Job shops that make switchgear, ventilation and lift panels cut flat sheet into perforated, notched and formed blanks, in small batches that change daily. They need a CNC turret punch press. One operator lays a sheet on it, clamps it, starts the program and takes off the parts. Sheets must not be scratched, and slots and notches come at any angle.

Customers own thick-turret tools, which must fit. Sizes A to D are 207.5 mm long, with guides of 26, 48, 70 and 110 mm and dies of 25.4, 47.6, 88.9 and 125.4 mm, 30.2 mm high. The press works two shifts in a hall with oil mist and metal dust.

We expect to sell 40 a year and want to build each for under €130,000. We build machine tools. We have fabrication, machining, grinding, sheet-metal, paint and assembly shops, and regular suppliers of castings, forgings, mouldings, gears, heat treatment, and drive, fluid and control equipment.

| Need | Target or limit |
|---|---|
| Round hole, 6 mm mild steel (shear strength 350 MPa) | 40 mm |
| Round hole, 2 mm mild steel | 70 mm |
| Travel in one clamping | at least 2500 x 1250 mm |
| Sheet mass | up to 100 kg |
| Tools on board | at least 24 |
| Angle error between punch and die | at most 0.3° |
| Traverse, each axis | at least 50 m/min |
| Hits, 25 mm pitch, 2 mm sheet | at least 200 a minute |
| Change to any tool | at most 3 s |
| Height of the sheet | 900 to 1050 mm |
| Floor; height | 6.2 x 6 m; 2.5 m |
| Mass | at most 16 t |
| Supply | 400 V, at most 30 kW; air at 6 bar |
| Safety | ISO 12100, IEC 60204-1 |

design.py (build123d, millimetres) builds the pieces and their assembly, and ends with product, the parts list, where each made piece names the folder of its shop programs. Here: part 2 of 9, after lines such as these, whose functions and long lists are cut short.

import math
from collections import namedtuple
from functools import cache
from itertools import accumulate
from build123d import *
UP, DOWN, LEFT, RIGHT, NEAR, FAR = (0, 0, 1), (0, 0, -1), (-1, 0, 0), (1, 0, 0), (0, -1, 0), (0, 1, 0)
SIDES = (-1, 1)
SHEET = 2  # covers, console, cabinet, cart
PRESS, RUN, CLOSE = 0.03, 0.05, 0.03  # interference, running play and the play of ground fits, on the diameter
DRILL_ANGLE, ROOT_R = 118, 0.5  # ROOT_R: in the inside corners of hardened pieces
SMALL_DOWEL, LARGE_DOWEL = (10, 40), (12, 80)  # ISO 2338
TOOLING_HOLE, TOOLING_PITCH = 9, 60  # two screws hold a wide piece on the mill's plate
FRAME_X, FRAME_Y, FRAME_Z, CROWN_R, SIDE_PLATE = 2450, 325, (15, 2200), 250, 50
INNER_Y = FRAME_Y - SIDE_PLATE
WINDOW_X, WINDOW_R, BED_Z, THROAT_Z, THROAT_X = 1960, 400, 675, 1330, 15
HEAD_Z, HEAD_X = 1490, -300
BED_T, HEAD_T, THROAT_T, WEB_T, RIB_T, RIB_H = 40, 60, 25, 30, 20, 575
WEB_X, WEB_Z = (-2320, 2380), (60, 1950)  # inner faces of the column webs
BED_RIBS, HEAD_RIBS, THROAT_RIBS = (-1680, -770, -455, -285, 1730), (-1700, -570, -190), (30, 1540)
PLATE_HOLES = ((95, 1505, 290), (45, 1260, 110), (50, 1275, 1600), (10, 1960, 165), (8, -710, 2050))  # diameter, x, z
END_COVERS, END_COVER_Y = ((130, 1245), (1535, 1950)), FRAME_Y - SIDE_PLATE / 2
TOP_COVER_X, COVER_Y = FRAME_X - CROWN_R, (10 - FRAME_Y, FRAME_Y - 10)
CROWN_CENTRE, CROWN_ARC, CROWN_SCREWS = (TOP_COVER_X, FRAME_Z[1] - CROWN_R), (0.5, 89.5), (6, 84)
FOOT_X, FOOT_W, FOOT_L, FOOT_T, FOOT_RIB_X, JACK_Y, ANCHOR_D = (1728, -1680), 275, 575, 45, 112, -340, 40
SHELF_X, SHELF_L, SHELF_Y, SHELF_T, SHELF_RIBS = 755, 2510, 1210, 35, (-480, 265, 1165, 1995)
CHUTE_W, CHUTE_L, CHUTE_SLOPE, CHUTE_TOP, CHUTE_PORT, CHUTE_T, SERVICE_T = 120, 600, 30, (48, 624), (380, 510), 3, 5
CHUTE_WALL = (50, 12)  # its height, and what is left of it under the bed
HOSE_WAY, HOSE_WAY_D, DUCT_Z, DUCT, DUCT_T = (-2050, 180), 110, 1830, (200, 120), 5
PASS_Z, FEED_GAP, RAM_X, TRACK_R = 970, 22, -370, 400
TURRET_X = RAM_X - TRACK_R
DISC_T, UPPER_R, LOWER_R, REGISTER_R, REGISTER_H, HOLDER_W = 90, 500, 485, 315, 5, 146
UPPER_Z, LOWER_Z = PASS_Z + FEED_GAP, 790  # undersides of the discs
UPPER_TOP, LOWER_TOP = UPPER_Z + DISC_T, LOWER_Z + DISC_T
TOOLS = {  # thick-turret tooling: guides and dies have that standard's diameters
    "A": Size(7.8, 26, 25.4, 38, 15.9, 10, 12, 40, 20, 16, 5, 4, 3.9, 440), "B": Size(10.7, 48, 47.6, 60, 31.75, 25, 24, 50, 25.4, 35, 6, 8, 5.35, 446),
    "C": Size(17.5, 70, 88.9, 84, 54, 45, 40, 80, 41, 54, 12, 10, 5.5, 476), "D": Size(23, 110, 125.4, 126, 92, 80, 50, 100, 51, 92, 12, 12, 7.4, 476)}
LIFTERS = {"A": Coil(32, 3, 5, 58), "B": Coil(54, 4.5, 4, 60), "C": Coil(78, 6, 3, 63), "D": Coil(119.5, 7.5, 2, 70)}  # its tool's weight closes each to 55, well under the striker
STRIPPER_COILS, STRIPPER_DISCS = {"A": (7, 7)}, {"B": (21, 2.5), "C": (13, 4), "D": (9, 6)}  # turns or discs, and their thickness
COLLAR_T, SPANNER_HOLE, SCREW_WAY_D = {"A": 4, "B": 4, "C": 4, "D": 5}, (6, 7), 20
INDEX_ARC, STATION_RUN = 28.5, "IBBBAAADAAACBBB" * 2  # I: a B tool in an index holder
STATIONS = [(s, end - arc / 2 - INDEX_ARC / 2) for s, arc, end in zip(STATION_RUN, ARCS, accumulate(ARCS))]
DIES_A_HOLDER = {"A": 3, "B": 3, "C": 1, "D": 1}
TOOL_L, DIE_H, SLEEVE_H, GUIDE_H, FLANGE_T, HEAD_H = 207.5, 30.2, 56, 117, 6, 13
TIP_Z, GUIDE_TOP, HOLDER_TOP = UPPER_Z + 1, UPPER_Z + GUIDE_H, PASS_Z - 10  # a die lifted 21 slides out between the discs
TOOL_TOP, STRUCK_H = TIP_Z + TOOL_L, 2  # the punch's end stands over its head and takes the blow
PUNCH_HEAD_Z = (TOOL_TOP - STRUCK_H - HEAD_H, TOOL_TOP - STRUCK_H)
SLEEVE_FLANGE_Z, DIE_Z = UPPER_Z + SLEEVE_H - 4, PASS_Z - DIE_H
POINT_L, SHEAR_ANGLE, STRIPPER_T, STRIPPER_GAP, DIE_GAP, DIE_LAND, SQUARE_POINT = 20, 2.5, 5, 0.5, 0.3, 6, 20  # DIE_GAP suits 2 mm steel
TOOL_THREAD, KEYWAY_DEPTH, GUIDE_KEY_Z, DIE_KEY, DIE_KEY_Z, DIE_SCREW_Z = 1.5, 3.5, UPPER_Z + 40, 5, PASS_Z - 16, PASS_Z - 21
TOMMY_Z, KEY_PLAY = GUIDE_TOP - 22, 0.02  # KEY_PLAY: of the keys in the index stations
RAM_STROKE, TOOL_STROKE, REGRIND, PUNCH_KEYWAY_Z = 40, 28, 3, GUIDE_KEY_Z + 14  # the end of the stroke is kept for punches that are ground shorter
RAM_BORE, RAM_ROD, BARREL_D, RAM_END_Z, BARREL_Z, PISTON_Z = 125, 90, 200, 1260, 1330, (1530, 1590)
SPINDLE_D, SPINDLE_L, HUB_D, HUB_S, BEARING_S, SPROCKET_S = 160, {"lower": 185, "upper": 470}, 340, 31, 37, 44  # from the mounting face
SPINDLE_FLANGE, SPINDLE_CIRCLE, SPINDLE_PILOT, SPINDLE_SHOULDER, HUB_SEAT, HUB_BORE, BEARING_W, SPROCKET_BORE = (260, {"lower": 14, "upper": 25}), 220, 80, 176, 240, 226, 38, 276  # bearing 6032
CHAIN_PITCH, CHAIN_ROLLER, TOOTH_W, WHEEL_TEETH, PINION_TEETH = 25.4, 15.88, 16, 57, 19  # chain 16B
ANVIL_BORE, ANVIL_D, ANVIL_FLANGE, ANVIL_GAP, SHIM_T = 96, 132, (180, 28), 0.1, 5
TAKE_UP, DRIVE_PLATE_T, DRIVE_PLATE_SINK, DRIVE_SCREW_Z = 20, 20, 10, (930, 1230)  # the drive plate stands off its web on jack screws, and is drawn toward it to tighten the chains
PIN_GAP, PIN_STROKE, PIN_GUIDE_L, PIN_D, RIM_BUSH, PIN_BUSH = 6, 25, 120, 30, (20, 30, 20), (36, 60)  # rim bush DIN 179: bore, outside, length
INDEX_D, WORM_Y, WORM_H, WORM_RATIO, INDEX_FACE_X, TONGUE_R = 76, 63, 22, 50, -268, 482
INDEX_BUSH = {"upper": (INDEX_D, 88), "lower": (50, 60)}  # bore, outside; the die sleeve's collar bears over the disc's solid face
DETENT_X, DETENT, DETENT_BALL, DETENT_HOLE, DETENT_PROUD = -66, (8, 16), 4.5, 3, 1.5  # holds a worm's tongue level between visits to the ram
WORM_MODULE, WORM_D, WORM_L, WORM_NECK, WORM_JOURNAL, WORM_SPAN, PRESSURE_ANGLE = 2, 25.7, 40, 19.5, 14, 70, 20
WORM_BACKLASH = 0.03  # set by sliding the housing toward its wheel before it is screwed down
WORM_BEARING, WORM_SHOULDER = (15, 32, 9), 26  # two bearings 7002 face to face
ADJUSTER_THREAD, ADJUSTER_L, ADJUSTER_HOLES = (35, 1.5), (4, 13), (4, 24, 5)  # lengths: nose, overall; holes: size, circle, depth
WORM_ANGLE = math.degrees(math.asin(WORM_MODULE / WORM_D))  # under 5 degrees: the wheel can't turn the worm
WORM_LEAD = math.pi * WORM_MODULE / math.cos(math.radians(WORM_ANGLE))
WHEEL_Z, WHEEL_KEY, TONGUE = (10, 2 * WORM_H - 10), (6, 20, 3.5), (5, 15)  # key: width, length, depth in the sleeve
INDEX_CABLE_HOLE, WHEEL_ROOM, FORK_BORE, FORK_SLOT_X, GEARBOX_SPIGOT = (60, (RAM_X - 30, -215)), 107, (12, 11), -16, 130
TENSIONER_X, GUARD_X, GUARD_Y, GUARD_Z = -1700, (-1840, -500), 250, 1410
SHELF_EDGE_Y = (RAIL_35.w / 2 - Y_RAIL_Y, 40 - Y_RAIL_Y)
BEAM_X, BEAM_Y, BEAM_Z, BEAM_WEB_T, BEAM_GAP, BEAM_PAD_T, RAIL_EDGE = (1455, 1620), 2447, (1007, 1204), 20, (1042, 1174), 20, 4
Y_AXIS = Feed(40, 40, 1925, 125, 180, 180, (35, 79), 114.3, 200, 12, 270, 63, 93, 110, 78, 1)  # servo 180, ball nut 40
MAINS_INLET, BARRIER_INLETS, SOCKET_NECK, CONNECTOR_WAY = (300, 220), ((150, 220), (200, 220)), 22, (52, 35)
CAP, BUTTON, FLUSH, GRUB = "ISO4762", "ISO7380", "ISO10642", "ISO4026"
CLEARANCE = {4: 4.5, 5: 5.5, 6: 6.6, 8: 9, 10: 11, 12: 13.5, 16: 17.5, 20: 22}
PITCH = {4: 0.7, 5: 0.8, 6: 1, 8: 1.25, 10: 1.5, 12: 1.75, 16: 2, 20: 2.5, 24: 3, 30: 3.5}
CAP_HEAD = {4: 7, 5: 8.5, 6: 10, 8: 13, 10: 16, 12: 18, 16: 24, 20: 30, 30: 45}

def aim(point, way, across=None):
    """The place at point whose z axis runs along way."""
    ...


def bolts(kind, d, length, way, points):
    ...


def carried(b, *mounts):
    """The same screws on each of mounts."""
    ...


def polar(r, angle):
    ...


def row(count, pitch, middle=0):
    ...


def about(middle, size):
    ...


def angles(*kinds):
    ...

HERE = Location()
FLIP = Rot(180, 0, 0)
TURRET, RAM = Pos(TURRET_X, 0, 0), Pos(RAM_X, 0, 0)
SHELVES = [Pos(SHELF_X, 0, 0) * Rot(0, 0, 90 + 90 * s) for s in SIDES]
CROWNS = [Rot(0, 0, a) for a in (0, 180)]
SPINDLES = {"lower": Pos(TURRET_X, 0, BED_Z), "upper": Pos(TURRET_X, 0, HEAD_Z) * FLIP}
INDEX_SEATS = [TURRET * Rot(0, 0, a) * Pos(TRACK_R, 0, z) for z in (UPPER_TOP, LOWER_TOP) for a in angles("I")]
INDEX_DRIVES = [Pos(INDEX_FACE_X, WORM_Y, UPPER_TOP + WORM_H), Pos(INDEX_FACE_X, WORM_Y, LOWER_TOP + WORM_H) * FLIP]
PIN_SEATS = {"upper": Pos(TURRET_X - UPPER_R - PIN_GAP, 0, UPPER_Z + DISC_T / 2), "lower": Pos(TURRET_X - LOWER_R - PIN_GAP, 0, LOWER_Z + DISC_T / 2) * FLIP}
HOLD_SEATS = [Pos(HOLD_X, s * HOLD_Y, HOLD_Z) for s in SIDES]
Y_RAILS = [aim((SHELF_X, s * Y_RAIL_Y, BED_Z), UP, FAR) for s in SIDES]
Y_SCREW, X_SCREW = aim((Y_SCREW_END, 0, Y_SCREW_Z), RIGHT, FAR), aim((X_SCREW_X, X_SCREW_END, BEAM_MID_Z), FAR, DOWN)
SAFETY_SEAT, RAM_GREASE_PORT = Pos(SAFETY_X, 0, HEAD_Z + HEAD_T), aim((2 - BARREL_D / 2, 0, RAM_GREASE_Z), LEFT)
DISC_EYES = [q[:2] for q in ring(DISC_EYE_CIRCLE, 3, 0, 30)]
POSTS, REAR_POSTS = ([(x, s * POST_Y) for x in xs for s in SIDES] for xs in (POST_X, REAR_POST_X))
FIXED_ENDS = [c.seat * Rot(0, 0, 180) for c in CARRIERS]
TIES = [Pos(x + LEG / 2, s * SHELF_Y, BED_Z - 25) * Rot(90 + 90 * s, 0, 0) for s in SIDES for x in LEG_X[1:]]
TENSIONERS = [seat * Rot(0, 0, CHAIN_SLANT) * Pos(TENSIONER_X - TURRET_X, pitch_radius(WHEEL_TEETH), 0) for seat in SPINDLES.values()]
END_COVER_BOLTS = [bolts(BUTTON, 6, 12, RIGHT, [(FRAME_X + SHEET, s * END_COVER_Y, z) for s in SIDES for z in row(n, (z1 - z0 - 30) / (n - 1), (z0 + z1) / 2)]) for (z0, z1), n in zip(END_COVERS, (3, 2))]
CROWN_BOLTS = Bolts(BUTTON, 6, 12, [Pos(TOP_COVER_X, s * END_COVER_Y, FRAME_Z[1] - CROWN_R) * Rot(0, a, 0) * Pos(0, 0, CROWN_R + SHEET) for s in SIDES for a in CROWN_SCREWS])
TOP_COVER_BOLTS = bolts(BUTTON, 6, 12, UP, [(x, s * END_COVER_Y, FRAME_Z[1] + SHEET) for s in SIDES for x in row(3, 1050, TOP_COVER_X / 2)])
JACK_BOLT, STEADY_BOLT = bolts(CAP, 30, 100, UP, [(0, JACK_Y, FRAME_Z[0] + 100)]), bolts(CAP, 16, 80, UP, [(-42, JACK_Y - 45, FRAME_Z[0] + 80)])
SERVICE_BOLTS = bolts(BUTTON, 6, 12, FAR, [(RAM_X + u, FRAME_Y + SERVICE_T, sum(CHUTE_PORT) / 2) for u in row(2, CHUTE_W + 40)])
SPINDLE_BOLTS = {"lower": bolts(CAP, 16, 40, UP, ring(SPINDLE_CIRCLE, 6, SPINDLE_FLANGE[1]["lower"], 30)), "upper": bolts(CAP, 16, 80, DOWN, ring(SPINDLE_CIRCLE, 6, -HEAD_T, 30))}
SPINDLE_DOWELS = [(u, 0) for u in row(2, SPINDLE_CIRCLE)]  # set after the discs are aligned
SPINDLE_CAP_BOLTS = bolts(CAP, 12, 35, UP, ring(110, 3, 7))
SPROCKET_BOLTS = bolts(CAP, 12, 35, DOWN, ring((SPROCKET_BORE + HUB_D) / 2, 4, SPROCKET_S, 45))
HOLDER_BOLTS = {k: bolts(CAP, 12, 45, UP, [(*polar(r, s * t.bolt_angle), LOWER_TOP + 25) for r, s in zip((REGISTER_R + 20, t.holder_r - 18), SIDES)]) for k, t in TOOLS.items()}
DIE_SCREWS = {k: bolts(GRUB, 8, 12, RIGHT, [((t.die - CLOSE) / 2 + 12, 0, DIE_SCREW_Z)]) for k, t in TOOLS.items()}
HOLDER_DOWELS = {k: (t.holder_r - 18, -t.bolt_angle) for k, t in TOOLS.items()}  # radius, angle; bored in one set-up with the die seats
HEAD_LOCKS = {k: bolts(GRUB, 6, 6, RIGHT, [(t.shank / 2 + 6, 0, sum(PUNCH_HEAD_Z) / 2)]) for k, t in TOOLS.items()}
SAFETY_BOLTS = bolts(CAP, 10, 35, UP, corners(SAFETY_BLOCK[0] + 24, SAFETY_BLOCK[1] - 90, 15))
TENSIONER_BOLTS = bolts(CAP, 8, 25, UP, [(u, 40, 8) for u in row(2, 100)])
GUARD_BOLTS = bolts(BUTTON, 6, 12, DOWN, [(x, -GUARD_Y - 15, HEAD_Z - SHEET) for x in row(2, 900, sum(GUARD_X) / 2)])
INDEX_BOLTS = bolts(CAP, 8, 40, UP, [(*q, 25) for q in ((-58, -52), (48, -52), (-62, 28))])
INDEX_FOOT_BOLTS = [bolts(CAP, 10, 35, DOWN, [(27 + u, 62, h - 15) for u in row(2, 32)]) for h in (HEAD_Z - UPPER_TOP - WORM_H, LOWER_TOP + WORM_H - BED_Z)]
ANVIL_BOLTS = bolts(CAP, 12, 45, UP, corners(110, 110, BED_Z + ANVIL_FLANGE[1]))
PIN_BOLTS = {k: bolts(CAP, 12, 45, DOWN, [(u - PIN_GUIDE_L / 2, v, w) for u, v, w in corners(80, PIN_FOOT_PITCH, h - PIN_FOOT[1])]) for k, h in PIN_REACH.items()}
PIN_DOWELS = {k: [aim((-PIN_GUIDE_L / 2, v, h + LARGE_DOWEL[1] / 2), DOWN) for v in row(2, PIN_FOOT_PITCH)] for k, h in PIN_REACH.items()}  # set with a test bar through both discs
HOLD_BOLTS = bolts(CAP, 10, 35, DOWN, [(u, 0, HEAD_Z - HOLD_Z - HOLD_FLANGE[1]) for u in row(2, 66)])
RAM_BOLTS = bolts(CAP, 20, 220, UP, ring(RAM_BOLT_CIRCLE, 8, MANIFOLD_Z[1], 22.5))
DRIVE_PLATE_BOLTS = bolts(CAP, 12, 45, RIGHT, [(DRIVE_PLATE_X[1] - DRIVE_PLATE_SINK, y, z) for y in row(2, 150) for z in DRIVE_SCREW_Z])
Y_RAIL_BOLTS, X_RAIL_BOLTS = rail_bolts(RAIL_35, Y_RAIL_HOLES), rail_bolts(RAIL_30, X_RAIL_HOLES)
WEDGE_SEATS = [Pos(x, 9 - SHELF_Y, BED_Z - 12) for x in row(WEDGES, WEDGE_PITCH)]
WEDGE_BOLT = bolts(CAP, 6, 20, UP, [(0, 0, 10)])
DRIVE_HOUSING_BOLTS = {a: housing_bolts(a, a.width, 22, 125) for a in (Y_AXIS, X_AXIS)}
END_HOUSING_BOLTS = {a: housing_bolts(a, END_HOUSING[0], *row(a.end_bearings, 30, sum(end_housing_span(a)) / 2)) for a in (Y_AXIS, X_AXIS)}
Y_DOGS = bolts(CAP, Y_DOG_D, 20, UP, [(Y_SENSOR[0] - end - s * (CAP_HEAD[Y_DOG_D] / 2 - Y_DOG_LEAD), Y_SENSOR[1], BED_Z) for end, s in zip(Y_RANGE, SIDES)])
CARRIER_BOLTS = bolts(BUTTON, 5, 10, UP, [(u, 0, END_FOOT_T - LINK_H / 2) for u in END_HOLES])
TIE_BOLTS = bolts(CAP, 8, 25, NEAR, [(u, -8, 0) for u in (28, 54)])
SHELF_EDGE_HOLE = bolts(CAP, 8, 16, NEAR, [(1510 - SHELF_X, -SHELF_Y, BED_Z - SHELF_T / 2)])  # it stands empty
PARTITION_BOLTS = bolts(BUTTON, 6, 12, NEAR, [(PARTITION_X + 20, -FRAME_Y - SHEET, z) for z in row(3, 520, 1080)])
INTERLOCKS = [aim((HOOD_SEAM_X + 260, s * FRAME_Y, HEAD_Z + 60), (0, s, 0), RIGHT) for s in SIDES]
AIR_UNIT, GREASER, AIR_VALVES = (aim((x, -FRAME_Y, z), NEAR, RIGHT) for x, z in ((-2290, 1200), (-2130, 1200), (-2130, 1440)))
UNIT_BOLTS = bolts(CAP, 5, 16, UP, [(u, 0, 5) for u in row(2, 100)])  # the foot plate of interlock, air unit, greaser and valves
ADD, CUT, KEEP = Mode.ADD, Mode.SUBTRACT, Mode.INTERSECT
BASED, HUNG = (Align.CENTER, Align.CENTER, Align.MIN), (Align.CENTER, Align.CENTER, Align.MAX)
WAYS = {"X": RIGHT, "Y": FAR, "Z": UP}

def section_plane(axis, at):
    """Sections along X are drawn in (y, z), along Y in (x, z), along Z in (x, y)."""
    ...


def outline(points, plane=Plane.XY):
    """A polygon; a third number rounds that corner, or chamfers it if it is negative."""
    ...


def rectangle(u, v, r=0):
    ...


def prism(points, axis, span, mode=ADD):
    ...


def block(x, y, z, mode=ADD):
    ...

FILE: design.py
def rod(d, axis, span, *centres, mode=ADD):
    """Round bosses or bores along an axis."""
    with BuildSketch(section_plane(axis, min(span))) as s:
        with Locations(*(centres or [(0, 0)])):
            Circle(d / 2)
    extrude(s.sketch, abs(span[1] - span[0]), dir=WAYS[axis], mode=mode)


def turned(points, mode=ADD):
    """A profile of (diameter, z) revolved about z."""
    revolve(outline([(q[0] / 2, *q[1:]) for q in points], Plane.XZ), Axis.Z, mode=mode)


def stepped(*steps, bore=0):
    """A shaft or bush along z: the z at which it starts, then (diameter, z at which that step ends)."""
    z, points = steps[0], [(bore, steps[0])]
    for d, end in steps[1:]:
        points += [(d, z), (d, end)]
        z = end
    turned([*points, (bore, z)])


def groove(diameters, z):
    turned(rectangle(diameters, z), CUT)


def relief(d, z, way, r=0.6):
    """The run-out of a ground diameter d at a shoulder z; the diameter lies toward way."""
    floor, end = d - 2 * r - 0.02, z + (2 * r + 0.8) * way
    turned([(d + 1, z), (floor, z, r), (floor, end, r), (d + 1, end)], CUT)


def lead_in(d, z, way):
    """Two points of a profile: a diameter d that starts at z and runs toward way, eased by 15 degrees."""
    return (d - 0.8, z), (d, z + 1.5 * way)


def drill_point(d):
    """The height of the cone that a twist drill leaves."""
    return d / 2 / math.tan(math.radians(DRILL_ANGLE / 2))


def slot(width, u, z, mode=CUT, r=0):
    """A slot with round ends, from u[0] to u[1] along x; r rounds the edge of its floor."""
    with BuildPart(mode=Mode.PRIVATE) as room:
        with BuildSketch(Plane.XY.offset(z[0])):
            with Locations((sum(u) / 2, 0)):
                SlotOverall(abs(u[1] - u[0]), width)
        extrude(amount=z[1] - z[0])
        if r:
            fillet(room.edges().group_by(Axis.Z)[0], r)
    add(room.part, mode=mode)


def wound(mean, wire, turns, z, high):
    """A compression spring of flat wire, whose ends are closed and ground."""
    half, ends = high / 2, about(mean, 2 * wire)
    with BuildLine() as path:
        Helix((z[1] - z[0] - 2 * half - 0.4) / turns, z[1] - z[0] - 2 * half - 0.4, (mean - 0.02) / 2, (0, 0, z[0] + half + 0.2))
    with BuildSketch(Plane.XZ) as s:
        with Locations((mean / 2, z[0] + half + 0.2)):
            Rectangle(wire - 0.2, high)
    sweep(s.sketch, path.line, is_frenet=True)
    for span in ((z[0], z[0] + 1.4 * half), (z[1] - 1.4 * half, z[1])):
        turned(rectangle(ends, span))


def tube(w, h, wall, axis, span, at=(0, 0)):
    prism(rectangle(about(at[0], w), about(at[1], h), 2 * wall), axis, span)
    prism(rectangle(about(at[0], w - 2 * wall), about(at[1], h - 2 * wall), wall), axis, span, CUT)


def inner_face(line, t):
    """The line t to the right of line, as it runs."""
    runs = [(Vector(*b) - Vector(*a)).normalized() for a, b in zip(line, line[1:])]
    normals = [Vector(r.Y, -r.X) for r in runs]
    mitres = [(a + b) / (1 + a.dot(b)) for a, b in zip(normals[:1] + normals, normals + normals[-1:])]
    return [(u + t * m.X, v + t * m.Y) for (u, v), m in zip(line, mitres)], [0, *(a.cross(b).Z for a, b in zip(runs, runs[1:])), 0]


def folded(line, axis, span, t=SHEET, mode=ADD):
    """Sheet that lies to the right of line, bent to an inside radius of one thickness (1.5 from 6 mm)."""
    (back, turns), r = inner_face(line, t), t * (1.5 if t >= 6 else 1)
    face = [(*q, turn and r + t * (turn < 0)) for q, turn in zip(line, turns)]
    back = [(*q, turn and r + t * (turn > 0)) for q, turn in zip(back, turns)]
    prism(face + back[::-1], axis, span, mode)


def trim(place, points):
    """Cuts a polygon out of the sheet at place, square to its face."""
    extrude(outline(points, Plane(place)), 3 * SHEET, both=True, mode=CUT)


def clear(*groups, sink=0):
    """Clearance holes, countersunk for flush screws, counterbored by sink for cap screws."""
    for b in groups:
        with Locations(*b.places):
            Cylinder(CLEARANCE[b.d] / 2, b.length, align=HUNG, mode=CUT)
            if b.kind == FLUSH:
                Cone(b.d / 2, 1.12 * b.d, 0.62 * b.d, align=HUNG, mode=CUT)
            if sink:
                Cylinder(CAP_HEAD[b.d] / 2 + 1, sink, align=BASED, mode=CUT)


def tap(*groups, over=None):
    """Tapped holes, three pitches deeper than their screws reach."""
    for b in groups:
        with Locations(*b.places):
            Cylinder(b.d / 2, b.length + (math.ceil(3.1 * PITCH[b.d]) if over is None else over), align=HUNG, mode=CUT)


def eye_bolt_holes(d, top, *centres):
    rod(d, "Z", (top - 2 * d, top), *centres, mode=CUT)


def mirrored(part):
    with BuildPart() as p:
        add(part)
        mirror(about=Plane.XZ, mode=Mode.REPLACE)
    return p.part


def ring_piece(bore, outside, z):
    with BuildPart() as p:
        stepped(z[0], (outside, z[1]), bore=bore)
    return p.part


def bush(bore, outside, z):
    """A bronze bush that is pressed in with its end z[0] first."""
    way, bore = math.copysign(1, z[1] - z[0]), eased(bore, outside)
    with BuildPart() as p:
        turned([(bore, z[0], -0.5), *lead_in(outside + tight(outside), z[0], way), (outside + tight(outside), z[1]), (bore, z[1], -0.5)])
    return p.part


def tight(d):
    """The interference of a pressed diameter."""
    return 0.04 if d < 50 else 0.05 if d < 100 else 0.07


def eased(bore, outside):
    """The bore of a bush as it is made: pressing the bush in closes it to size."""
    return bore + round(tight(outside) * bore / outside, 2)


def make_o_ring(bore, cord):
    with BuildPart() as p:
        Torus((bore + cord) / 2, cord / 2)
    return p.part


def plate_piece(x, y, z, *tapped):
    with BuildPart() as p:
        block(x, y, z)
        tap(*tapped)
    return p.part


@cache
def make_screw(kind, d, length):
    with BuildPart() as p:
        if kind == CAP:
            stepped(-length, (d, 0), (CAP_HEAD[d], d))
        elif kind == BUTTON:
            turned([(0, -length), (d, -length), (d, 0), (1.75 * d, 0), (1.75 * d, 0.2 * d, 0.15 * d), (0.75 * d, 0.55 * d), (0, 0.55 * d)])
        elif kind == FLUSH:
            turned([(0, -length), (d, -length), (d, -0.62 * d), (2.24 * d, 0), (0, 0)])
        else:
            stepped(-length, (d, 0))
        top = {CAP: d, BUTTON: 0.55 * d}.get(kind, 0)
        prism([polar(0.33 * d, 60 * k) for k in range(6)], "Z", (top - 0.4 * d, top), CUT)
    return p.part


def make_nut(d, flats, height):
    with BuildPart() as p:
        prism([polar(flats / math.sqrt(3), 60 * k) for k in range(6)], "Z", (0, height))
        rod(d, "Z", (0, height), mode=CUT)
    return p.part


@cache
def make_bearing_ring(bore, outside, width, inner):
    race = bore + 0.32 * (outside - bore)
    return ring_piece(bore, race, (0, width)) if inner else ring_piece(race + 0.2, outside, (0, width))


# Frame: flame-cut S355, welded, stress-relieved and machined
def make_side_plate():
    (low, top), y = FRAME_Z, (-FRAME_Y, -INNER_Y)
    with BuildPart() as p:
        prism([(-FRAME_X, low, 20), (FRAME_X, low, 20), (FRAME_X, top, CROWN_R), (-FRAME_X, top, CROWN_R)], "Y", y)
        prism([(-WINDOW_X, BED_Z, 60), (WINDOW_X, BED_Z, 60), (WINDOW_X, THROAT_Z, WINDOW_R), (THROAT_X, THROAT_Z), (HEAD_X, HEAD_Z, 100), (-WINDOW_X, HEAD_Z, 60)], "Y", y, CUT)
        prism(rectangle(about(RAM_X, CHUTE_W), CHUTE_PORT), "Y", y, CUT)
        for d, x, z in PLATE_HOLES:
            rod(d, "Y", y, (x, z), mode=CUT)
        tap(*(carried(b, *CROWNS) for b in (*END_COVER_BOLTS, CROWN_BOLTS, TOP_COVER_BOLTS)), carried(UNIT_BOLTS, INTERLOCKS[0], AIR_UNIT, GREASER, AIR_VALVES), PARTITION_BOLTS)
        tap(carried(UNIT_BOLTS, Pos(0, -FRAME_Y - INNER_Y, 0) * INTERLOCKS[1]), carried(SERVICE_BOLTS, Pos(0, -FRAME_Y - INNER_Y, 0)))  # used on the far plate
    return p.part


def pin_dowel_holes(which, z, seat=HERE):
    rod(LARGE_DOWEL[0], "Z", z, *[tuple((seat * q).position)[:2] for q in PIN_DOWELS[which]], mode=CUT)


def make_bed_plate():
    z = (BED_Z - BED_T, BED_Z)
    with BuildPart() as p:
        block(WEB_X, (-INNER_Y, INNER_Y), z)
        rod(100, "Z", z, (RAM_X, 0), mode=CUT)  # slugs
        rod(HOSE_WAY_D, "Z", z, HOSE_WAY, mode=CUT)
        rod(16, "Z", (BED_Z - 30, BED_Z), *POSTS, *REAR_POSTS, mode=CUT)  # M16
        rod(SPINDLE_PILOT, "Z", (BED_Z - 6, BED_Z), (TURRET_X, 0), mode=CUT)
        pin_dowel_holes("lower", z, PIN_SEATS["lower"])
        tap(carried(TENSIONER_BOLTS, TENSIONERS[0]))
        tap(carried(SPINDLE_BOLTS["lower"], SPINDLES["lower"]), carried(ANVIL_BOLTS, RAM), carried(PIN_BOLTS["lower"], PIN_SEATS["lower"]), carried(INDEX_FOOT_BOLTS[1], INDEX_DRIVES[1] * Pos(0, -124, 0)))
        tap(carried(DRIVE_HOUSING_BOLTS[Y_AXIS], Y_SCREW), carried(END_HOUSING_BOLTS[Y_AXIS], Y_SCREW))
    return p.part


def make_head_plate():
    z = (HEAD_Z, HEAD_Z + HEAD_T)
    with BuildPart() as p:
        block((-WINDOW_X, HEAD_RIBS[-1] + 15), (-INNER_Y, INNER_Y), z)
        rod(BARREL_D, "Z", z, (RAM_X, 0), mode=CUT)
        rod(INDEX_CABLE_HOLE[0], "Z", z, INDEX_CABLE_HOLE[1], mode=CUT)
        rod(LARGE_DOWEL[0], "Z", z, *[(TURRET_X + u, v) for u, v in SPINDLE_DOWELS], mode=CUT)
        pin_dowel_holes("upper", z, PIN_SEATS["upper"])
        tap(carried(TENSIONER_BOLTS, TENSIONERS[1]), carried(GUARD_BOLTS, HERE, Pos(0, 2 * GUARD_Y + 30, 0)), carried(SAFETY_BOLTS, SAFETY_SEAT))
        clear(carried(SPINDLE_BOLTS["upper"], SPINDLES["upper"]))
        tap(carried(RAM_BOLTS, RAM), carried(PIN_BOLTS["upper"], PIN_SEATS["upper"]), carried(HOLD_BOLTS, *HOLD_SEATS), carried(INDEX_FOOT_BOLTS[0], INDEX_DRIVES[0]))
    return p.part


def make_throat_plate():
    return plate_piece((THROAT_X, WINDOW_X - WINDOW_R), (-INNER_Y, INNER_Y), (THROAT_Z, THROAT_Z + THROAT_T))


def make_left_web():
    x = (WEB_X[0] - WEB_T, WEB_X[0])
    with BuildPart() as p:
        block(x, (-INNER_Y, INNER_Y), WEB_Z)
        prism(rectangle(about(0, DUCT[0] - 20), about(DUCT_Z, DUCT[1] - 20), 20), "X", x, CUT)
        tap(DRIVE_PLATE_BOLTS, over=TAKE_UP)
    return p.part


def make_right_web():
    x = (WEB_X[1], WEB_X[1] + WEB_T)
    with BuildPart() as p:
        block(x, (-INNER_Y, INNER_Y), WEB_Z)
        prism(rectangle(about(0, 400), (BED_Z, BED_Z + 400), 40), "X", x, CUT)  # the Y motor and screw come out here
    return p.part


def make_frame_rib():
    with BuildPart() as p:
        block(about(0, RIB_T), (-INNER_Y, INNER_Y), (0, RIB_H))
        prism(rectangle(about(0, 440), about(RIB_H / 2 + 20, 200), 80), "X", about(0, RIB_T), CUT)
    return p.part


def make_foot_plate():
    z = (FRAME_Z[0], FRAME_Z[0] + FOOT_T)
    with BuildPart() as p:
        prism([(-FOOT_W / 2, 0), (-FOOT_W / 2, -FOOT_L, 60), (FOOT_W / 2, -FOOT_L, 60), (FOOT_W / 2, 0)], "Z", z)
        rod(ANCHOR_D, "Z", z, (0, 75 - FOOT_L), mode=CUT)
        tap(JACK_BOLT, STEADY_BOLT)
    return p.part


def make_foot_rib():
    z = FRAME_Z[0] + FOOT_T
    with BuildPart() as p:
        with BuildSketch(Plane.YZ):
            with BuildLine():
                Polyline((-40, 260), (0, 260), (0, z), (45 - FOOT_L, z))
                ThreePointArc((45 - FOOT_L, z), (-300, 205), (-40, 260))
            make_face()
            with Locations((-250, 135)):
                Circle(35, mode=CUT)  # sling
        extrude(amount=15, both=True)
    return p.part


def make_floor_pad():
    with BuildPart() as p:
        turned([(0, 0), (160, 0, -0.5), (160, FRAME_Z[0], -2), (0, FRAME_Z[0])])
    return p.part


def wedge_pocket(seat):
    return rectangle(about(seat.position.X, 46), (-SHELF_Y - 10, 18 - SHELF_Y), 4)


def shelf_plate(seat):
    block(about(0, SHELF_L), (-SHELF_Y, -FRAME_Y), (BED_Z - SHELF_T, BED_Z))
    tap(carried(Y_RAIL_BOLTS, Pos(-SHELF_X, 0, 0) * Y_RAILS[0]), carried(TIE_BOLTS, *(seat.inverse() * t for t in TIES)))


def make_shelf():  # its rail is set against a milled edge
    with BuildPart() as p:
        shelf_plate(SHELVES[0])
        block(about(0, SHELF_L), SHELF_EDGE_Y, (BED_Z, BED_Z + RAIL_EDGE))
        for seat in WEDGE_SEATS:
            prism(wedge_pocket(seat), "Z", (seat.position.Z, BED_Z), CUT)
        tap(carried(WEDGE_BOLT, *WEDGE_SEATS), SHELF_EDGE_HOLE)
    return p.part


def make_far_shelf():  # its rail is set to the near one
    with BuildPart() as p:
        shelf_plate(SHELVES[1])
        tap(*(carried(b, SHELVES[1].inverse()) for b in (Y_DOGS, carried(CARRIER_BOLTS, FIXED_ENDS[0]))))
    return p.part


def make_shelf_rib():
    top = BED_Z - SHELF_T
    with BuildPart() as p:
        prism([(-FRAME_Y, top), (-SHELF_Y, top), (-SHELF_Y, 548, 15), (-1040, 535, 200), (-480, 445, 70), (-450, 330, 15), (-FRAME_Y, 330)], "X", about(0, 30))
    return p.part


def make_end_cover(k):
    with BuildPart() as p:
        block((FRAME_X, FRAME_X + SHEET), COVER_Y, END_COVERS[k])
        clear(END_COVER_BOLTS[k])
    return p.part


def make_lower_end_cover():
    return make_end_cover(0)


def make_upper_end_cover():
    return make_end_cover(1)


def make_crown_cover():
    y, centre = COVER_Y, CROWN_CENTRE
    with BuildPart() as p:
        rod(2 * (CROWN_R + SHEET), "Y", y, centre)
        rod(2 * CROWN_R, "Y", y, centre, mode=CUT)
        prism([centre, *((centre[0] + u, centre[1] + v) for u, v in (polar(400, CROWN_ARC[0]), polar(500, 45), polar(400, CROWN_ARC[1])))], "Y", y, KEEP)
        clear(CROWN_BOLTS)
    return p.part


def make_top_cover():
    with BuildPart() as p:
        block((1, TOP_COVER_X), COVER_Y, (FRAME_Z[1], FRAME_Z[1] + SHEET))
        clear(TOP_COVER_BOLTS)
    return p.part


def make_slug_chute():  # from under the bed's hole to over the cart's tub
    (wall, stub), half = CHUTE_WALL, CHUTE_W / 2
    with BuildPart() as p:
        folded([(half, wall), (half, 0), (-half, 0), (-half, wall)], "Y", (-CHUTE_L, 0), CHUTE_T)
        prism([(0, stub), (0, wall), ((stub - wall) / math.tan(math.radians(CHUTE_SLOPE)), wall)], "X", (-half, half), CUT)
    return p.part


*COUPLING_PLACES, PACK_SOCKET = [(RAM_X + u, sum(CHUTE_PORT) / 2 + v) for v in (30, -32) for u in (-28, 28)]  # return, pressure, air; the power pack's control cable


def make_service_plate():
    y = (FRAME_Y, FRAME_Y + SERVICE_T)
    with BuildPart() as p:
        prism(rectangle(about(RAM_X, CHUTE_W + 70), about(sum(CHUTE_PORT) / 2, 170), 8), "Y", y)
        rod(26.44, "Y", y, *COUPLING_PLACES, mode=CUT)  # G3/4
        rod(SOCKET_NECK + 0.5, "Y", y, PACK_SOCKET, mode=CUT)
        clear(SERVICE_BOLTS)
    return p.part


def make_bulkhead_coupling():
    with BuildPart() as p:
        stepped(-30, (26.44, 0), (38, 12), (30, 50), bore=16)
    return p.part


# Turret: two cast discs on fixed spindles, turned together by two chains from one shaft
def spindle(which):
    end, flange, flange_t, seat = SPINDLE_L[which] - 0.2, SPINDLE_FLANGE[0], SPINDLE_FLANGE[1][which], SPINDLE_D + 0.02
    foot = [(0, -5), (SPINDLE_PILOT - RUN, -5, -1), (SPINDLE_PILOT - RUN, 0)] if which == "lower" else [(0, 0)]
    waist = BEARING_S + BEARING_W + 2, end - BEARING_W - 2
    with BuildPart() as p:
        turned([*foot, (flange, 0, -1), (flange, flange_t, -1), (SPINDLE_SHOULDER, flange_t, 4), (SPINDLE_SHOULDER, BEARING_S), (seat, BEARING_S), (seat, waist[0]), (seat - 1, waist[0] + 2),
                (seat - 1, waist[1] - 2), (seat, waist[1]), *lead_in(seat, end, -1)[::-1], (0, end)])
        relief(seat, BEARING_S, 1)
        eye_bolt_holes(16, end)
        tap(carried(SPINDLE_CAP_BOLTS, Pos(0, 0, SPINDLE_L[which])))
        if which == "lower":
            clear(SPINDLE_BOLTS[which])
        else:
            tap(SPINDLE_BOLTS[which])
            rod(LARGE_DOWEL[0], "Z", (0, flange_t), *SPINDLE_DOWELS, mode=CUT)
    return p.part


def make_lower_spindle():
    return spindle("lower")


def make_upper_spindle():
    return spindle("upper")


def make_spindle_cap():  # its rim shields the bearing's seal
    rim = HUB_SEAT - 2
    with BuildPart() as p:
        turned([(0, 0), (SPINDLE_SHOULDER, 0, -0.5), (SPINDLE_SHOULDER, 2), (rim, 2, -0.5), (rim, 20, -2), (0, 20)])
        clear(SPINDLE_CAP_BOLTS, sink=20)
        rod(TOOLING_HOLE, "Z", (0, 20), *[(0, v) for v in row(2, TOOLING_PITCH)], mode=CUT)
    return p.part


DISCS = {"lower": (1, BED_Z, LOWER_R, (LOWER_Z, LOWER_TOP)), "upper": (-1, HEAD_Z, UPPER_R, (UPPER_Z, UPPER_TOP))}  # way from the mounting face, that face, radius, faces


def disc_profile(which):
    """Disc and hub, with the seats of two bearings and the sprocket's spigot."""
    way, face, radius, z = DISCS[which]
    (near, far), outer = sorted(abs(v - face) for v in z), SPINDLE_L[which] - BEARING_W
    seat, spigot, shoulder = HUB_SEAT - PRESS, SPROCKET_BORE - 0.3, SPROCKET_S + TOOTH_W
    register = [(2 * REGISTER_R, far), (2 * REGISTER_R, far + REGISTER_H, -1), (2 * REGISTER_R - 50, far + REGISTER_H), (2 * REGISTER_R - 60, far)] * (which == "lower")
    profile = [(seat, HUB_S, -1), (spigot, HUB_S, -1), (spigot, shoulder), (HUB_D, shoulder, -1), (HUB_D, near, 20), (2 * radius, near, -2), (2 * radius, far, -2), *register, (seat, far, -1),
               (seat, outer), (HUB_BORE, outer), (HUB_BORE, BEARING_S + BEARING_W), (seat, BEARING_S + BEARING_W)]
    return [(q[0], face + way * q[1], *q[2:]) for q in profile]


def rim_seats(which):
    radius, z = DISCS[which][2:]
    return [Rot(0, 0, a) * aim((radius, 0, sum(z) / 2), RIGHT) for _, a in STATIONS]


def make_rim_bush():
    bore, outside, length = RIM_BUSH
    with BuildPart() as p:
        turned([(bore, -length), *lead_in(outside + PRESS, -length, 1), (outside + PRESS, 0), (bore, 0, 2)])
    return p.part

def disc_blank(which):
    """What both discs have: a seat in the rim for the shot pin's bush at each station, and the seats of the index stations."""
    z = DISCS[which][3]
    turned(disc_profile(which))
    tap(carried(SPROCKET_BOLTS, TURRET.inverse() * SPINDLES[which]))
    with Locations(*rim_seats(which)):
        Cylinder(RIM_BUSH[1] / 2, RIM_BUSH[2] + 3, align=HUNG, mode=CUT)  # a puller hooks behind a worn bush
    rod(INDEX_BUSH[which][1], "Z", z, *[polar(TRACK_R, a) for a in angles("I")], mode=CUT)
    tap(carried(INDEX_BOLTS, *[Rot(0, 0, a) * Pos(TRACK_R, 0, z[1]) for a in angles("I")]))
    eye_bolt_holes(16, z[1], *DISC_EYES)


def make_upper_disc():
    with BuildPart() as p:
        disc_blank("upper")
        for k, t in TOOLS.items():
            centres = [polar(TRACK_R, a) for a in angles(k)]
            rod(t.sleeve, "Z", (UPPER_Z, UPPER_TOP), *centres, mode=CUT)
            rod(t.sleeve + 4, "Z", (SLEEVE_FLANGE_Z, UPPER_TOP), *centres, mode=CUT)
            ways = [tuple(q.position)[:2] for q in holder_bolts(k).places]  # the die holders' screws are reached and drawn through these
            rod(SCREW_WAY_D, "Z", (UPPER_Z, UPPER_TOP), *ways, mode=CUT)
    return p.part


def holder_angles(k):
    return angles(k)[DIES_A_HOLDER[k] // 2::DIES_A_HOLDER[k]]


def holder_bolts(k):
    return carried(HOLDER_BOLTS[k], *[Rot(0, 0, a) for a in holder_angles(k)])


def holder_dowels():
    return [polar(r, a + beside) for k, (r, beside) in HOLDER_DOWELS.items() for a in holder_angles(k)]


def make_lower_disc():
    with BuildPart() as p:
        disc_blank("lower")
        rod(SMALL_DOWEL[0], "Z", (LOWER_TOP - SMALL_DOWEL[1] / 2 - 5, LOWER_TOP), *holder_dowels(), mode=CUT)
        for k, t in TOOLS.items():
            rod(t.slug + 2, "Z", (LOWER_Z, LOWER_TOP), *[polar(TRACK_R, a) for a in angles(k)], mode=CUT)
            tap(holder_bolts(k))
    return p.part


def make_anvil():  # the lower disc settles on to its hardened face under each stroke
    flange, low, step, top = ANVIL_FLANGE[0], BED_Z + SHIM_T, BED_Z + ANVIL_FLANGE[1], LOWER_Z - ANVIL_GAP
    with BuildPart() as p:
        turned([(ANVIL_BORE, low), (flange, low, -1), (flange, step, -1), (ANVIL_D, step, 2), (ANVIL_D, top, -2), (ANVIL_BORE, top, -2)])
        clear(ANVIL_BOLTS)
    return p.part


def make_anvil_shim():  # ground to suit the loaded turret's height as measured, so that the anvil's gap is 0.08 to 0.12
    with BuildPart() as p:
        stepped(BED_Z, (ANVIL_FLANGE[0], BED_Z + SHIM_T), bore=ANVIL_BORE)
        clear(ANVIL_BOLTS)
    return p.part


def keyway_reach(k):
    return TOOLS[k].guide / 2 + min(KEYWAY_DEPTH, TOOLS[k].key / 2 + 0.5)


def keyway_outline(k, play=RUN):
    return rectangle((-TOOLS[k].key / 2, keyway_reach(k)), about(0, TOOLS[k].key + play), 0.5)


def keyway(k, z, play=RUN):
    """For the key of a shaped tool."""
    prism(keyway_outline(k, play), "Z", z, CUT)


def make_sleeve(k):
    t, top = TOOLS[k], UPPER_Z + SLEEVE_H
    seat, bore = t.sleeve + tight(t.sleeve), eased(t.guide, t.sleeve)
    with BuildPart() as p:
        turned([(bore, UPPER_Z, -0.5), *lead_in(seat, UPPER_Z, 1), (seat, SLEEVE_FLANGE_Z), (t.sleeve + 3.5, SLEEVE_FLANGE_Z), (t.sleeve + 3.5, top, -0.5), (bore, top, -0.5)])
        relief(seat, SLEEVE_FLANGE_Z, -1)
        keyway(k, (UPPER_Z, top))
    return p.part


def guide_body(k, opening):
    """Its foot is the stripper, which holds the sheet down; in size A the bore's floor slopes as a drill leaves it."""
    t, flange, floor = TOOLS[k], GUIDE_TOP - FLANGE_T, UPPER_Z + STRIPPER_T
    rise = round(drill_point(t.body - opening), 1) * (k == "A")
    turned([(opening, UPPER_Z), (t.guide - CLOSE, UPPER_Z, -1), (t.guide - CLOSE, flange), (t.sleeve + 2, flange), (t.sleeve + 2, GUIDE_TOP, -0.5), (t.body, GUIDE_TOP, -0.5), (t.body, floor + rise, 0.5 * (k != "A")), (opening, floor)])
    relief(t.guide - CLOSE, flange, -1)


def make_guide(k):
    with BuildPart() as p:
        guide_body(k, TOOLS[k].point + STRIPPER_GAP)
    return p.part


def square_outline(gap):
    return rectangle(about(0, SQUARE_POINT + gap), about(0, SQUARE_POINT + gap), 0.5 + gap / 2)


def make_index_guide():
    with BuildPart() as p:
        guide_body("B", SQUARE_POINT - 2)
        prism(square_outline(STRIPPER_GAP), "Z", (UPPER_Z, UPPER_Z + STRIPPER_T), CUT)
        rod(TOOLS["B"].key, "X", (0, TOOLS["B"].guide), (0, GUIDE_KEY_Z), mode=CUT)
    return p.part


def punch_body(k, point):
    """The face is hollow, so that its edge leads. The shank guides the stripping spring, and the striker meets its hardened end."""
    t, shoulder = TOOLS[k], TIP_Z + POINT_L
    hollow, struck = point / 2 * math.tan(math.radians(SHEAR_ANGLE)), t.shank - 2
    blend = [(point, shoulder, 1.5)] if point < t.body - 4 else [(point, shoulder)]
    turned([(0, TIP_Z + hollow), (point, TIP_Z), *blend, (t.body - CLOSE, shoulder, -0.5), (t.body - CLOSE, GUIDE_TOP), (t.shank, GUIDE_TOP, 0.8),
            (t.shank, PUNCH_HEAD_Z[1]), (struck, TOOL_TOP), (0, TOOL_TOP)])
    rod(t.tommy, "X", about(0, t.guide), (0, TOMMY_Z), mode=CUT)  # a bar holds the punch here while its head is turned


def make_punch(k):
    with BuildPart() as p:
        punch_body(k, TOOLS[k].point)
    return p.part


def make_index_punch():
    t, point = TOOLS["B"], (TIP_Z - 1, TIP_Z + POINT_L)
    with BuildPart() as p:
        punch_body("B", t.body - 2)
        with BuildPart(mode=CUT) as waste:
            with BuildSketch(Plane.XY.offset(point[0])):
                Circle(t.body)
                RectangleRounded(SQUARE_POINT, SQUARE_POINT, 0.5, mode=CUT)
            extrude(amount=point[1] - point[0])
            fillet(waste.edges().group_by(Axis.Z)[-1], ROOT_R)
        with BuildPart(mode=CUT) as waste:
            with BuildSketch(Plane.YZ.offset(t.body / 2 - KEYWAY_DEPTH)):
                SlotCenterPoint((0, point[1]), (0, PUNCH_KEYWAY_Z), t.key + KEY_PLAY)
            extrude(amount=KEYWAY_DEPTH)
            fillet(waste.edges().group_by(Axis.X)[0], ROOT_R)
    return p.part


def make_punch_head(k):  # a nut that carries only the stripping spring
    t, (low, top) = TOOLS[k], PUNCH_HEAD_Z
    with BuildPart() as p:
        turned([(t.shank, low), (t.head, low, -0.5), (t.head, top, -1), (t.shank, top)])
        rod(HEAD_LOCKS[k].d, "X", (0, t.head), (0, (low + top) / 2), mode=CUT)  # M6
        for s in SIDES:  # for a hook spanner
            rod(SPANNER_HOLE[0], "Y", (s * (t.head / 2 - SPANNER_HOLE[1]), s * t.head), (0, (low + top) / 2), mode=CUT)
    return p.part


STRIPPER_Z, LIFTER_Z = (GUIDE_TOP, PUNCH_HEAD_Z[0]), (UPPER_Z + SLEEVE_H, GUIDE_TOP - FLANGE_T)


def make_stripping_spring(k):
    """A die spring or a stack of disc springs; its seat collar bears on the guide and holds the punch's shoulder down."""
    t, top, collar = TOOLS[k], STRIPPER_Z[1] - STRIPPER_Z[0], COLLAR_T[k]
    with BuildPart() as p:
        stepped(0, (t.head, collar), *[(t.spring_bore - 0.5, 3 * collar)] * (k in STRIPPER_COILS), bore=t.shank + 1.6)
        if k in STRIPPER_COILS:
            wire, (turns, high) = (t.head - t.spring_bore) / 2, STRIPPER_COILS[k]
            wound(t.head - wire, wire, turns, (collar, top), high)
        else:
            count, thick = STRIPPER_DISCS[k]
            high = (top - collar) / count
            for n in range(count):
                low, (foot, crown) = collar + n * high, (t.head, t.spring_bore)[::(-1) ** n]
                land = math.copysign(3, crown - foot)
                turned([(foot, low), (foot + land, low), (crown, low + high - thick), (crown, low + high), (crown - land, low + high), (foot, low + thick)])
    return p.part


def make_lifter_spring(k):
    coil = LIFTERS[k]
    return ring_piece(*about(coil.mean, 2 * coil.wire), (0, LIFTER_Z[1] - LIFTER_Z[0]))


def die_body(k, *bore):
    d = TOOLS[k].die - CLOSE
    turned([(d, DIE_Z, -1), (d, PASS_Z, -2), *bore])


def make_die(k):  # turret die A to D; the bore opens under its cutting land
    point = TOOLS[k].point
    with BuildPart() as p:
        die_body(k, (point + DIE_GAP, PASS_Z), (point + DIE_GAP, PASS_Z - DIE_LAND), (point + 3, DIE_Z))
    return p.part


def make_index_die():  # turret die B
    land = PASS_Z - DIE_LAND - 2
    with BuildPart() as p:
        die_body("B", (SQUARE_POINT - 2, PASS_Z), (SQUARE_POINT - 2, land), (30, land, 0.8), (30, DIE_Z))
        prism(square_outline(DIE_GAP), "Z", (land, PASS_Z), CUT)
        rod(DIE_KEY, "X", (-TOOLS["B"].die, 0), (0, DIE_KEY_Z), mode=CUT)
    return p.part


def die_seats(k, *places, r=0, play=RUN):
    """Each seat has a slot for the key of a shaped die, and a lock screw across from it."""
    t, screw = TOOLS[k], DIE_SCREWS[k]
    with BuildPart(mode=Mode.PRIVATE) as seat:
        turned([(0, DIE_Z), (t.die, DIE_Z, r), (t.die, HOLDER_TOP), (0, HOLDER_TOP)])
        slot(DIE_KEY + play, (-t.die / 2 - 7, 0), (DIE_KEY_Z - 4, HOLDER_TOP), ADD, r)
        rod(screw.d, "X", (0, t.die / 2 + 18), (0, DIE_SCREW_Z))
        rod(CLEARANCE[screw.d], "X", (t.die / 2 + 18, 90), (0, DIE_SCREW_Z))
    with Locations(*places):
        add(seat.part, mode=CUT)


def die_angles(k):
    return row(DIES_A_HOLDER[k], TOOLS[k].arc)


def make_die_holder(k):  # its inner arc lies against the disc's register, and a dowel sets it along the track
    t, z = TOOLS[k], (LOWER_TOP, HOLDER_TOP)
    half = t.arc * DIES_A_HOLDER[k] / 2 - 0.1
    with BuildPart() as p:
        stepped(z[0], (2 * t.holder_r, z[1]), bore=2 * REGISTER_R)
        prism([(0, 0), polar(600, -half), polar(600, half)], "Z", z, KEEP)
        if DIES_A_HOLDER[k] == 1:
            block((0, UPPER_R), about(0, HOLDER_W), z, KEEP)
        rod(t.slug, "Z", z, *[polar(TRACK_R, a) for a in die_angles(k)], mode=CUT)
        die_seats(k, *[Rot(0, 0, a) * Pos(TRACK_R, 0, 0) for a in die_angles(k)])
        clear(HOLDER_BOLTS[k], sink=70)
        rod(SMALL_DOWEL[0], "Z", z, polar(*HOLDER_DOWELS[k]), mode=CUT)
    return p.part


# Index stations: a worm turns the sleeve; its tongue runs into the drive's fork as the station comes under the ram
def index_bush(which):
    bore, outside = INDEX_BUSH[which]
    bore, seat = eased(bore, outside), outside + tight(outside)
    with BuildPart() as p:
        turned([(bore, -DISC_T, -0.5), *lead_in(seat, -DISC_T, 1), (seat, 0), (100, 0), (100, 4, -0.5), (bore, 4, -0.5)])
        relief(seat, 0, -1)
    return p.part


def make_index_bush():
    return index_bush("upper")


def make_die_index_bush():
    return index_bush("lower")


WHEEL_KEY_SEAT, WHEEL_KEYWAY = aim((INDEX_D / 2 - WHEEL_KEY[2], 0, WORM_H), RIGHT, UP), INDEX_D / 2 + 2.8


def index_sleeve(which, top, *bore):
    """A journal for the bush, a thrust collar, and the worm wheel's keyed seat."""
    journal, seat = INDEX_BUSH[which][0] - CLOSE, INDEX_D + PRESS
    turned([(journal, -DISC_T, -1), (journal, 4), (92, 4), (92, WHEEL_Z[0]), (seat, WHEEL_Z[0]), (seat, WHEEL_Z[1]), (INDEX_D - 0.5, WHEEL_Z[1] + 1), (INDEX_D - 0.5, top, -1), *bore])
    relief(journal, 4, -1)
    relief(seat, WHEEL_Z[0], 1)
    with Locations(WHEEL_KEY_SEAT):
        add(make_wheel_key(), mode=CUT)


@cache
def make_wheel_key():
    with BuildPart(mode=Mode.PRIVATE) as p:
        slot(WHEEL_KEY[0], about(0, WHEEL_KEY[1]), (0, WHEEL_KEY[0]), ADD, ROOT_R)
    return p.part


def make_punch_index_sleeve():
    t, floor, top = TOOLS["B"], SLEEVE_H - DISC_T, 2 * WORM_H
    with BuildPart() as p:
        index_sleeve("upper", top, (t.sleeve + 3, top, -0.5), (t.sleeve + 3, floor, ROOT_R), (t.guide, floor, -0.5), (t.guide, -DISC_T, -0.5))
        keyway("B", (-DISC_T, floor), KEY_PLAY)
    return p.part


def make_die_index_sleeve():
    top, slug = HOLDER_TOP - LOWER_TOP, TOOLS["B"].slug
    with BuildPart() as p:
        index_sleeve("lower", top, (slug, top), (slug, -DISC_T))
        die_seats("B", Pos(0, 0, -LOWER_TOP), r=ROOT_R, play=KEY_PLAY)
    return p.part


def make_worm_wheel():  # helical teeth at the worm's lead angle
    slant = math.cos(math.radians(WORM_ANGLE))
    pitch, pressure = WORM_RATIO * WORM_MODULE / slant / 2, math.atan(math.tan(math.radians(PRESSURE_ANGLE)) / slant)
    twist = math.degrees((WHEEL_Z[1] - WHEEL_Z[0]) * math.tan(math.radians(WORM_ANGLE)) / pitch)

    def flank(r):
        """The angle from a tooth's middle to its involute."""
        roll = math.acos(pitch * math.cos(pressure) / r)
        return math.degrees(math.pi / 2 / WORM_RATIO + math.tan(pressure) - pressure - math.tan(roll) + roll)

    radii, faces = (pitch - 1.25 * WORM_MODULE, pitch - 0.5 * WORM_MODULE, pitch + WORM_MODULE), []
    for z, s in zip(WHEEL_Z, SIDES):
        teeth = [[[polar(r, 90 + s * twist / 2 + 360 * k / WORM_RATIO + side * flank(r)) for r in radii[::-side]] for side in SIDES] for k in range(WORM_RATIO)]
        with BuildSketch(Plane.XY.offset(z)) as face:
            with BuildLine():
                for (rise, fall), (following, _) in zip(teeth, teeth[1:] + teeth[:1]):
                    ThreePointArc(*rise)
                    Line(rise[-1], fall[0])
                    ThreePointArc(*fall)
                    Line(fall[-1], following[0])
            make_face()
        faces.append(face.sketch)
    with BuildPart() as p:
        loft(faces, ruled=True)
        rod(INDEX_D, "Z", WHEEL_Z, mode=CUT)
        block((0, WHEEL_KEYWAY), about(0, WHEEL_KEY[0]), WHEEL_Z, CUT)
    return p.part


WORM, WORM_Z = aim((0, WORM_Y, WORM_H), RIGHT, FAR), (DETENT_X - 7, TONGUE_R - TRACK_R)
WORM_SEAT, WORM_SEAT_END = WORM_BEARING[0] + 0.01, WORM_SPAN / 2 + WORM_BEARING[2]
WORM_BEARINGS = [seat * WORM * turn * Pos(0, 0, WORM_SPAN / 2) for seat in INDEX_SEATS for turn in (FLIP, HERE)]
ADJUSTER_SEAT, ADJUSTER_LOCK = WORM * Pos(0, 0, WORM_SEAT_END), bolts(GRUB, 6, 6, UP, [(WORM_SEAT_END + sum(ADJUSTER_L) / 2, WORM_Y, WORM_H + ADJUSTER_THREAD[0] / 2 + 6)])
WORM_TIP, WORM_ROOT, WORM_FLANK = WORM_D + 2 * WORM_MODULE, WORM_D - 2.5 * WORM_MODULE, math.tan(math.radians(PRESSURE_ANGLE))
WORM_FLOOR = WORM_LEAD / 2 + WORM_BACKLASH - (WORM_D - WORM_ROOT) * WORM_FLANK  # the groove's width at its root
DETENT_SEAT = Pos(DETENT_X, WORM_Y, WORM_H + WORM_JOURNAL / 2 + math.sqrt(DETENT_BALL ** 2 - DETENT_HOLE ** 2) / 2)  # the middle of its ball


def make_worm_blank():
    collar, seat, journal, half = WORM_SPAN / 2, WORM_SEAT_END + 0.5, WORM_JOURNAL - RUN, WORM_L / 2
    ends = [[(WORM_TIP, s * half, -2), (WORM_NECK, s * half, ROOT_R), (WORM_NECK, s * collar), (WORM_SEAT, s * collar), (WORM_SEAT, s * seat), (journal, s * (seat + 2)), (journal, end, -1), (0, end)]
            for s, end in zip(SIDES, WORM_Z)]
    with BuildPart(mode=Mode.PRIVATE) as p:
        turned(ends[0][::-1] + ends[1])
        for s in SIDES:
            relief(WORM_SEAT, s * collar, s)
    return p.part


def make_worm():  # one start, right-handed
    mouth, end = WORM_FLOOR + (WORM_TIP + 1 - WORM_ROOT) * WORM_FLANK, WORM_Z[1]
    with BuildPart(mode=Mode.PRIVATE) as turn:
        with BuildLine() as path:
            Helix(WORM_LEAD, WORM_LEAD, WORM_D / 2)
        section = [(WORM_ROOT / 2, -WORM_FLOOR / 2), ((WORM_TIP + 1) / 2, -mouth / 2), ((WORM_TIP + 1) / 2, mouth / 2), (WORM_ROOT / 2, WORM_FLOOR / 2)]
        sweep(outline(section, Plane.XZ), path.line, is_frenet=True)
    with BuildPart() as p:
        add(make_worm_blank())
        for z in row(9, WORM_LEAD, -WORM_LEAD / 2):
            with Locations((0, 0, z)):
                add(turn.part, mode=CUT)
        for s in SIDES:
            prism(rectangle((s * TONGUE[0] / 2, s * 8), (end - TONGUE[1], end + 1), ROOT_R), "X", (-8, 8), CUT)
        rod(DETENT_HOLE, "Y", (-8, 8), (0, DETENT_X), mode=CUT)
    return p.part


def make_detent():
    (d, length), nose = DETENT, DETENT_PROUD - DETENT_BALL / 2
    with BuildPart() as p:
        stepped(nose, (d, nose + length))
        rod(DETENT_BALL + RUN, "Z", (nose, DETENT_BALL), mode=CUT)
        prism([polar(0.29 * d, 60 * k) for k in range(6)], "Z", (nose + length - 3, nose + length), CUT)
    return p.part


def make_detent_ball():
    with BuildPart() as p:
        Sphere(DETENT_BALL / 2)
    return p.part


def make_worm_adjuster():  # screwed against the front bearing's outer ring until the worm has no end float, then locked
    (d, _), (nose, top), (hole, circle, depth), pilot, bore = ADJUSTER_THREAD, ADJUSTER_L, ADJUSTER_HOLES, WORM_BEARING[1] - 0.2, WORM_JOURNAL + 0.5
    with BuildPart() as p:
        turned([(WORM_SHOULDER, 0), (pilot, 0, -0.3), (pilot, nose), (d, nose, -1), (d, top, -1), (bore, top), (bore, nose), (WORM_SHOULDER, nose, ROOT_R)])
        rod(hole, "Z", (top - depth, top), *[(u, 0) for u in row(2, circle)], mode=CUT)  # for a pin spanner
    return p.part


def make_index_housing():
    with BuildPart() as p:
        prism(rectangle((-75, 80), (-66, 88), 10), "Z", (0, 2 * WORM_H))
        rod(2 * (TONGUE_R - 16), "Z", (0, 2 * WORM_H), (-TRACK_R, 0), mode=KEEP)
        prism([(-TRACK_R, 0), *((u - TRACK_R, v) for u, v in (polar(600, s * (INDEX_ARC / 2 - 0.1)) for s in SIDES))], "Z", (0, 2 * WORM_H), KEEP)
        rod(WHEEL_ROOM, "Z", (0, WHEEL_Z[1] + 0.2), mode=CUT)  # packed with grease
        rod(INDEX_D + 0.5, "Z", (0, 2 * WORM_H), mode=CUT)
        for d, start in ((WORM_SHOULDER, -75), (WORM_BEARING[1], -WORM_SEAT_END), (ADJUSTER_THREAD[0], WORM_SEAT_END), (ADJUSTER_THREAD[0] + 1, WORM_SEAT_END + ADJUSTER_L[1])):
            rod(d, "X", (start, 80), (WORM_Y, WORM_H), mode=CUT)
        tap(ADJUSTER_LOCK)
        rod(DETENT[0], "Z", (WORM_H, 2 * WORM_H), (DETENT_X, WORM_Y), mode=CUT)  # M8
        clear(INDEX_BOLTS, sink=WORM_H)
    return p.part


def make_fork_blank():
    with BuildPart(mode=Mode.PRIVATE) as p:
        rod(22, "X", (-28, -1))
        chamfer(p.edges().filter_by(GeomType.CIRCLE), 0.5)
        rod(FORK_BORE[0], "X", (-1 - FORK_BORE[1], -1), mode=CUT)
        fillet(p.edges(Select.LAST).sort_by(Axis.X)[0], ROOT_R)
    return p.part
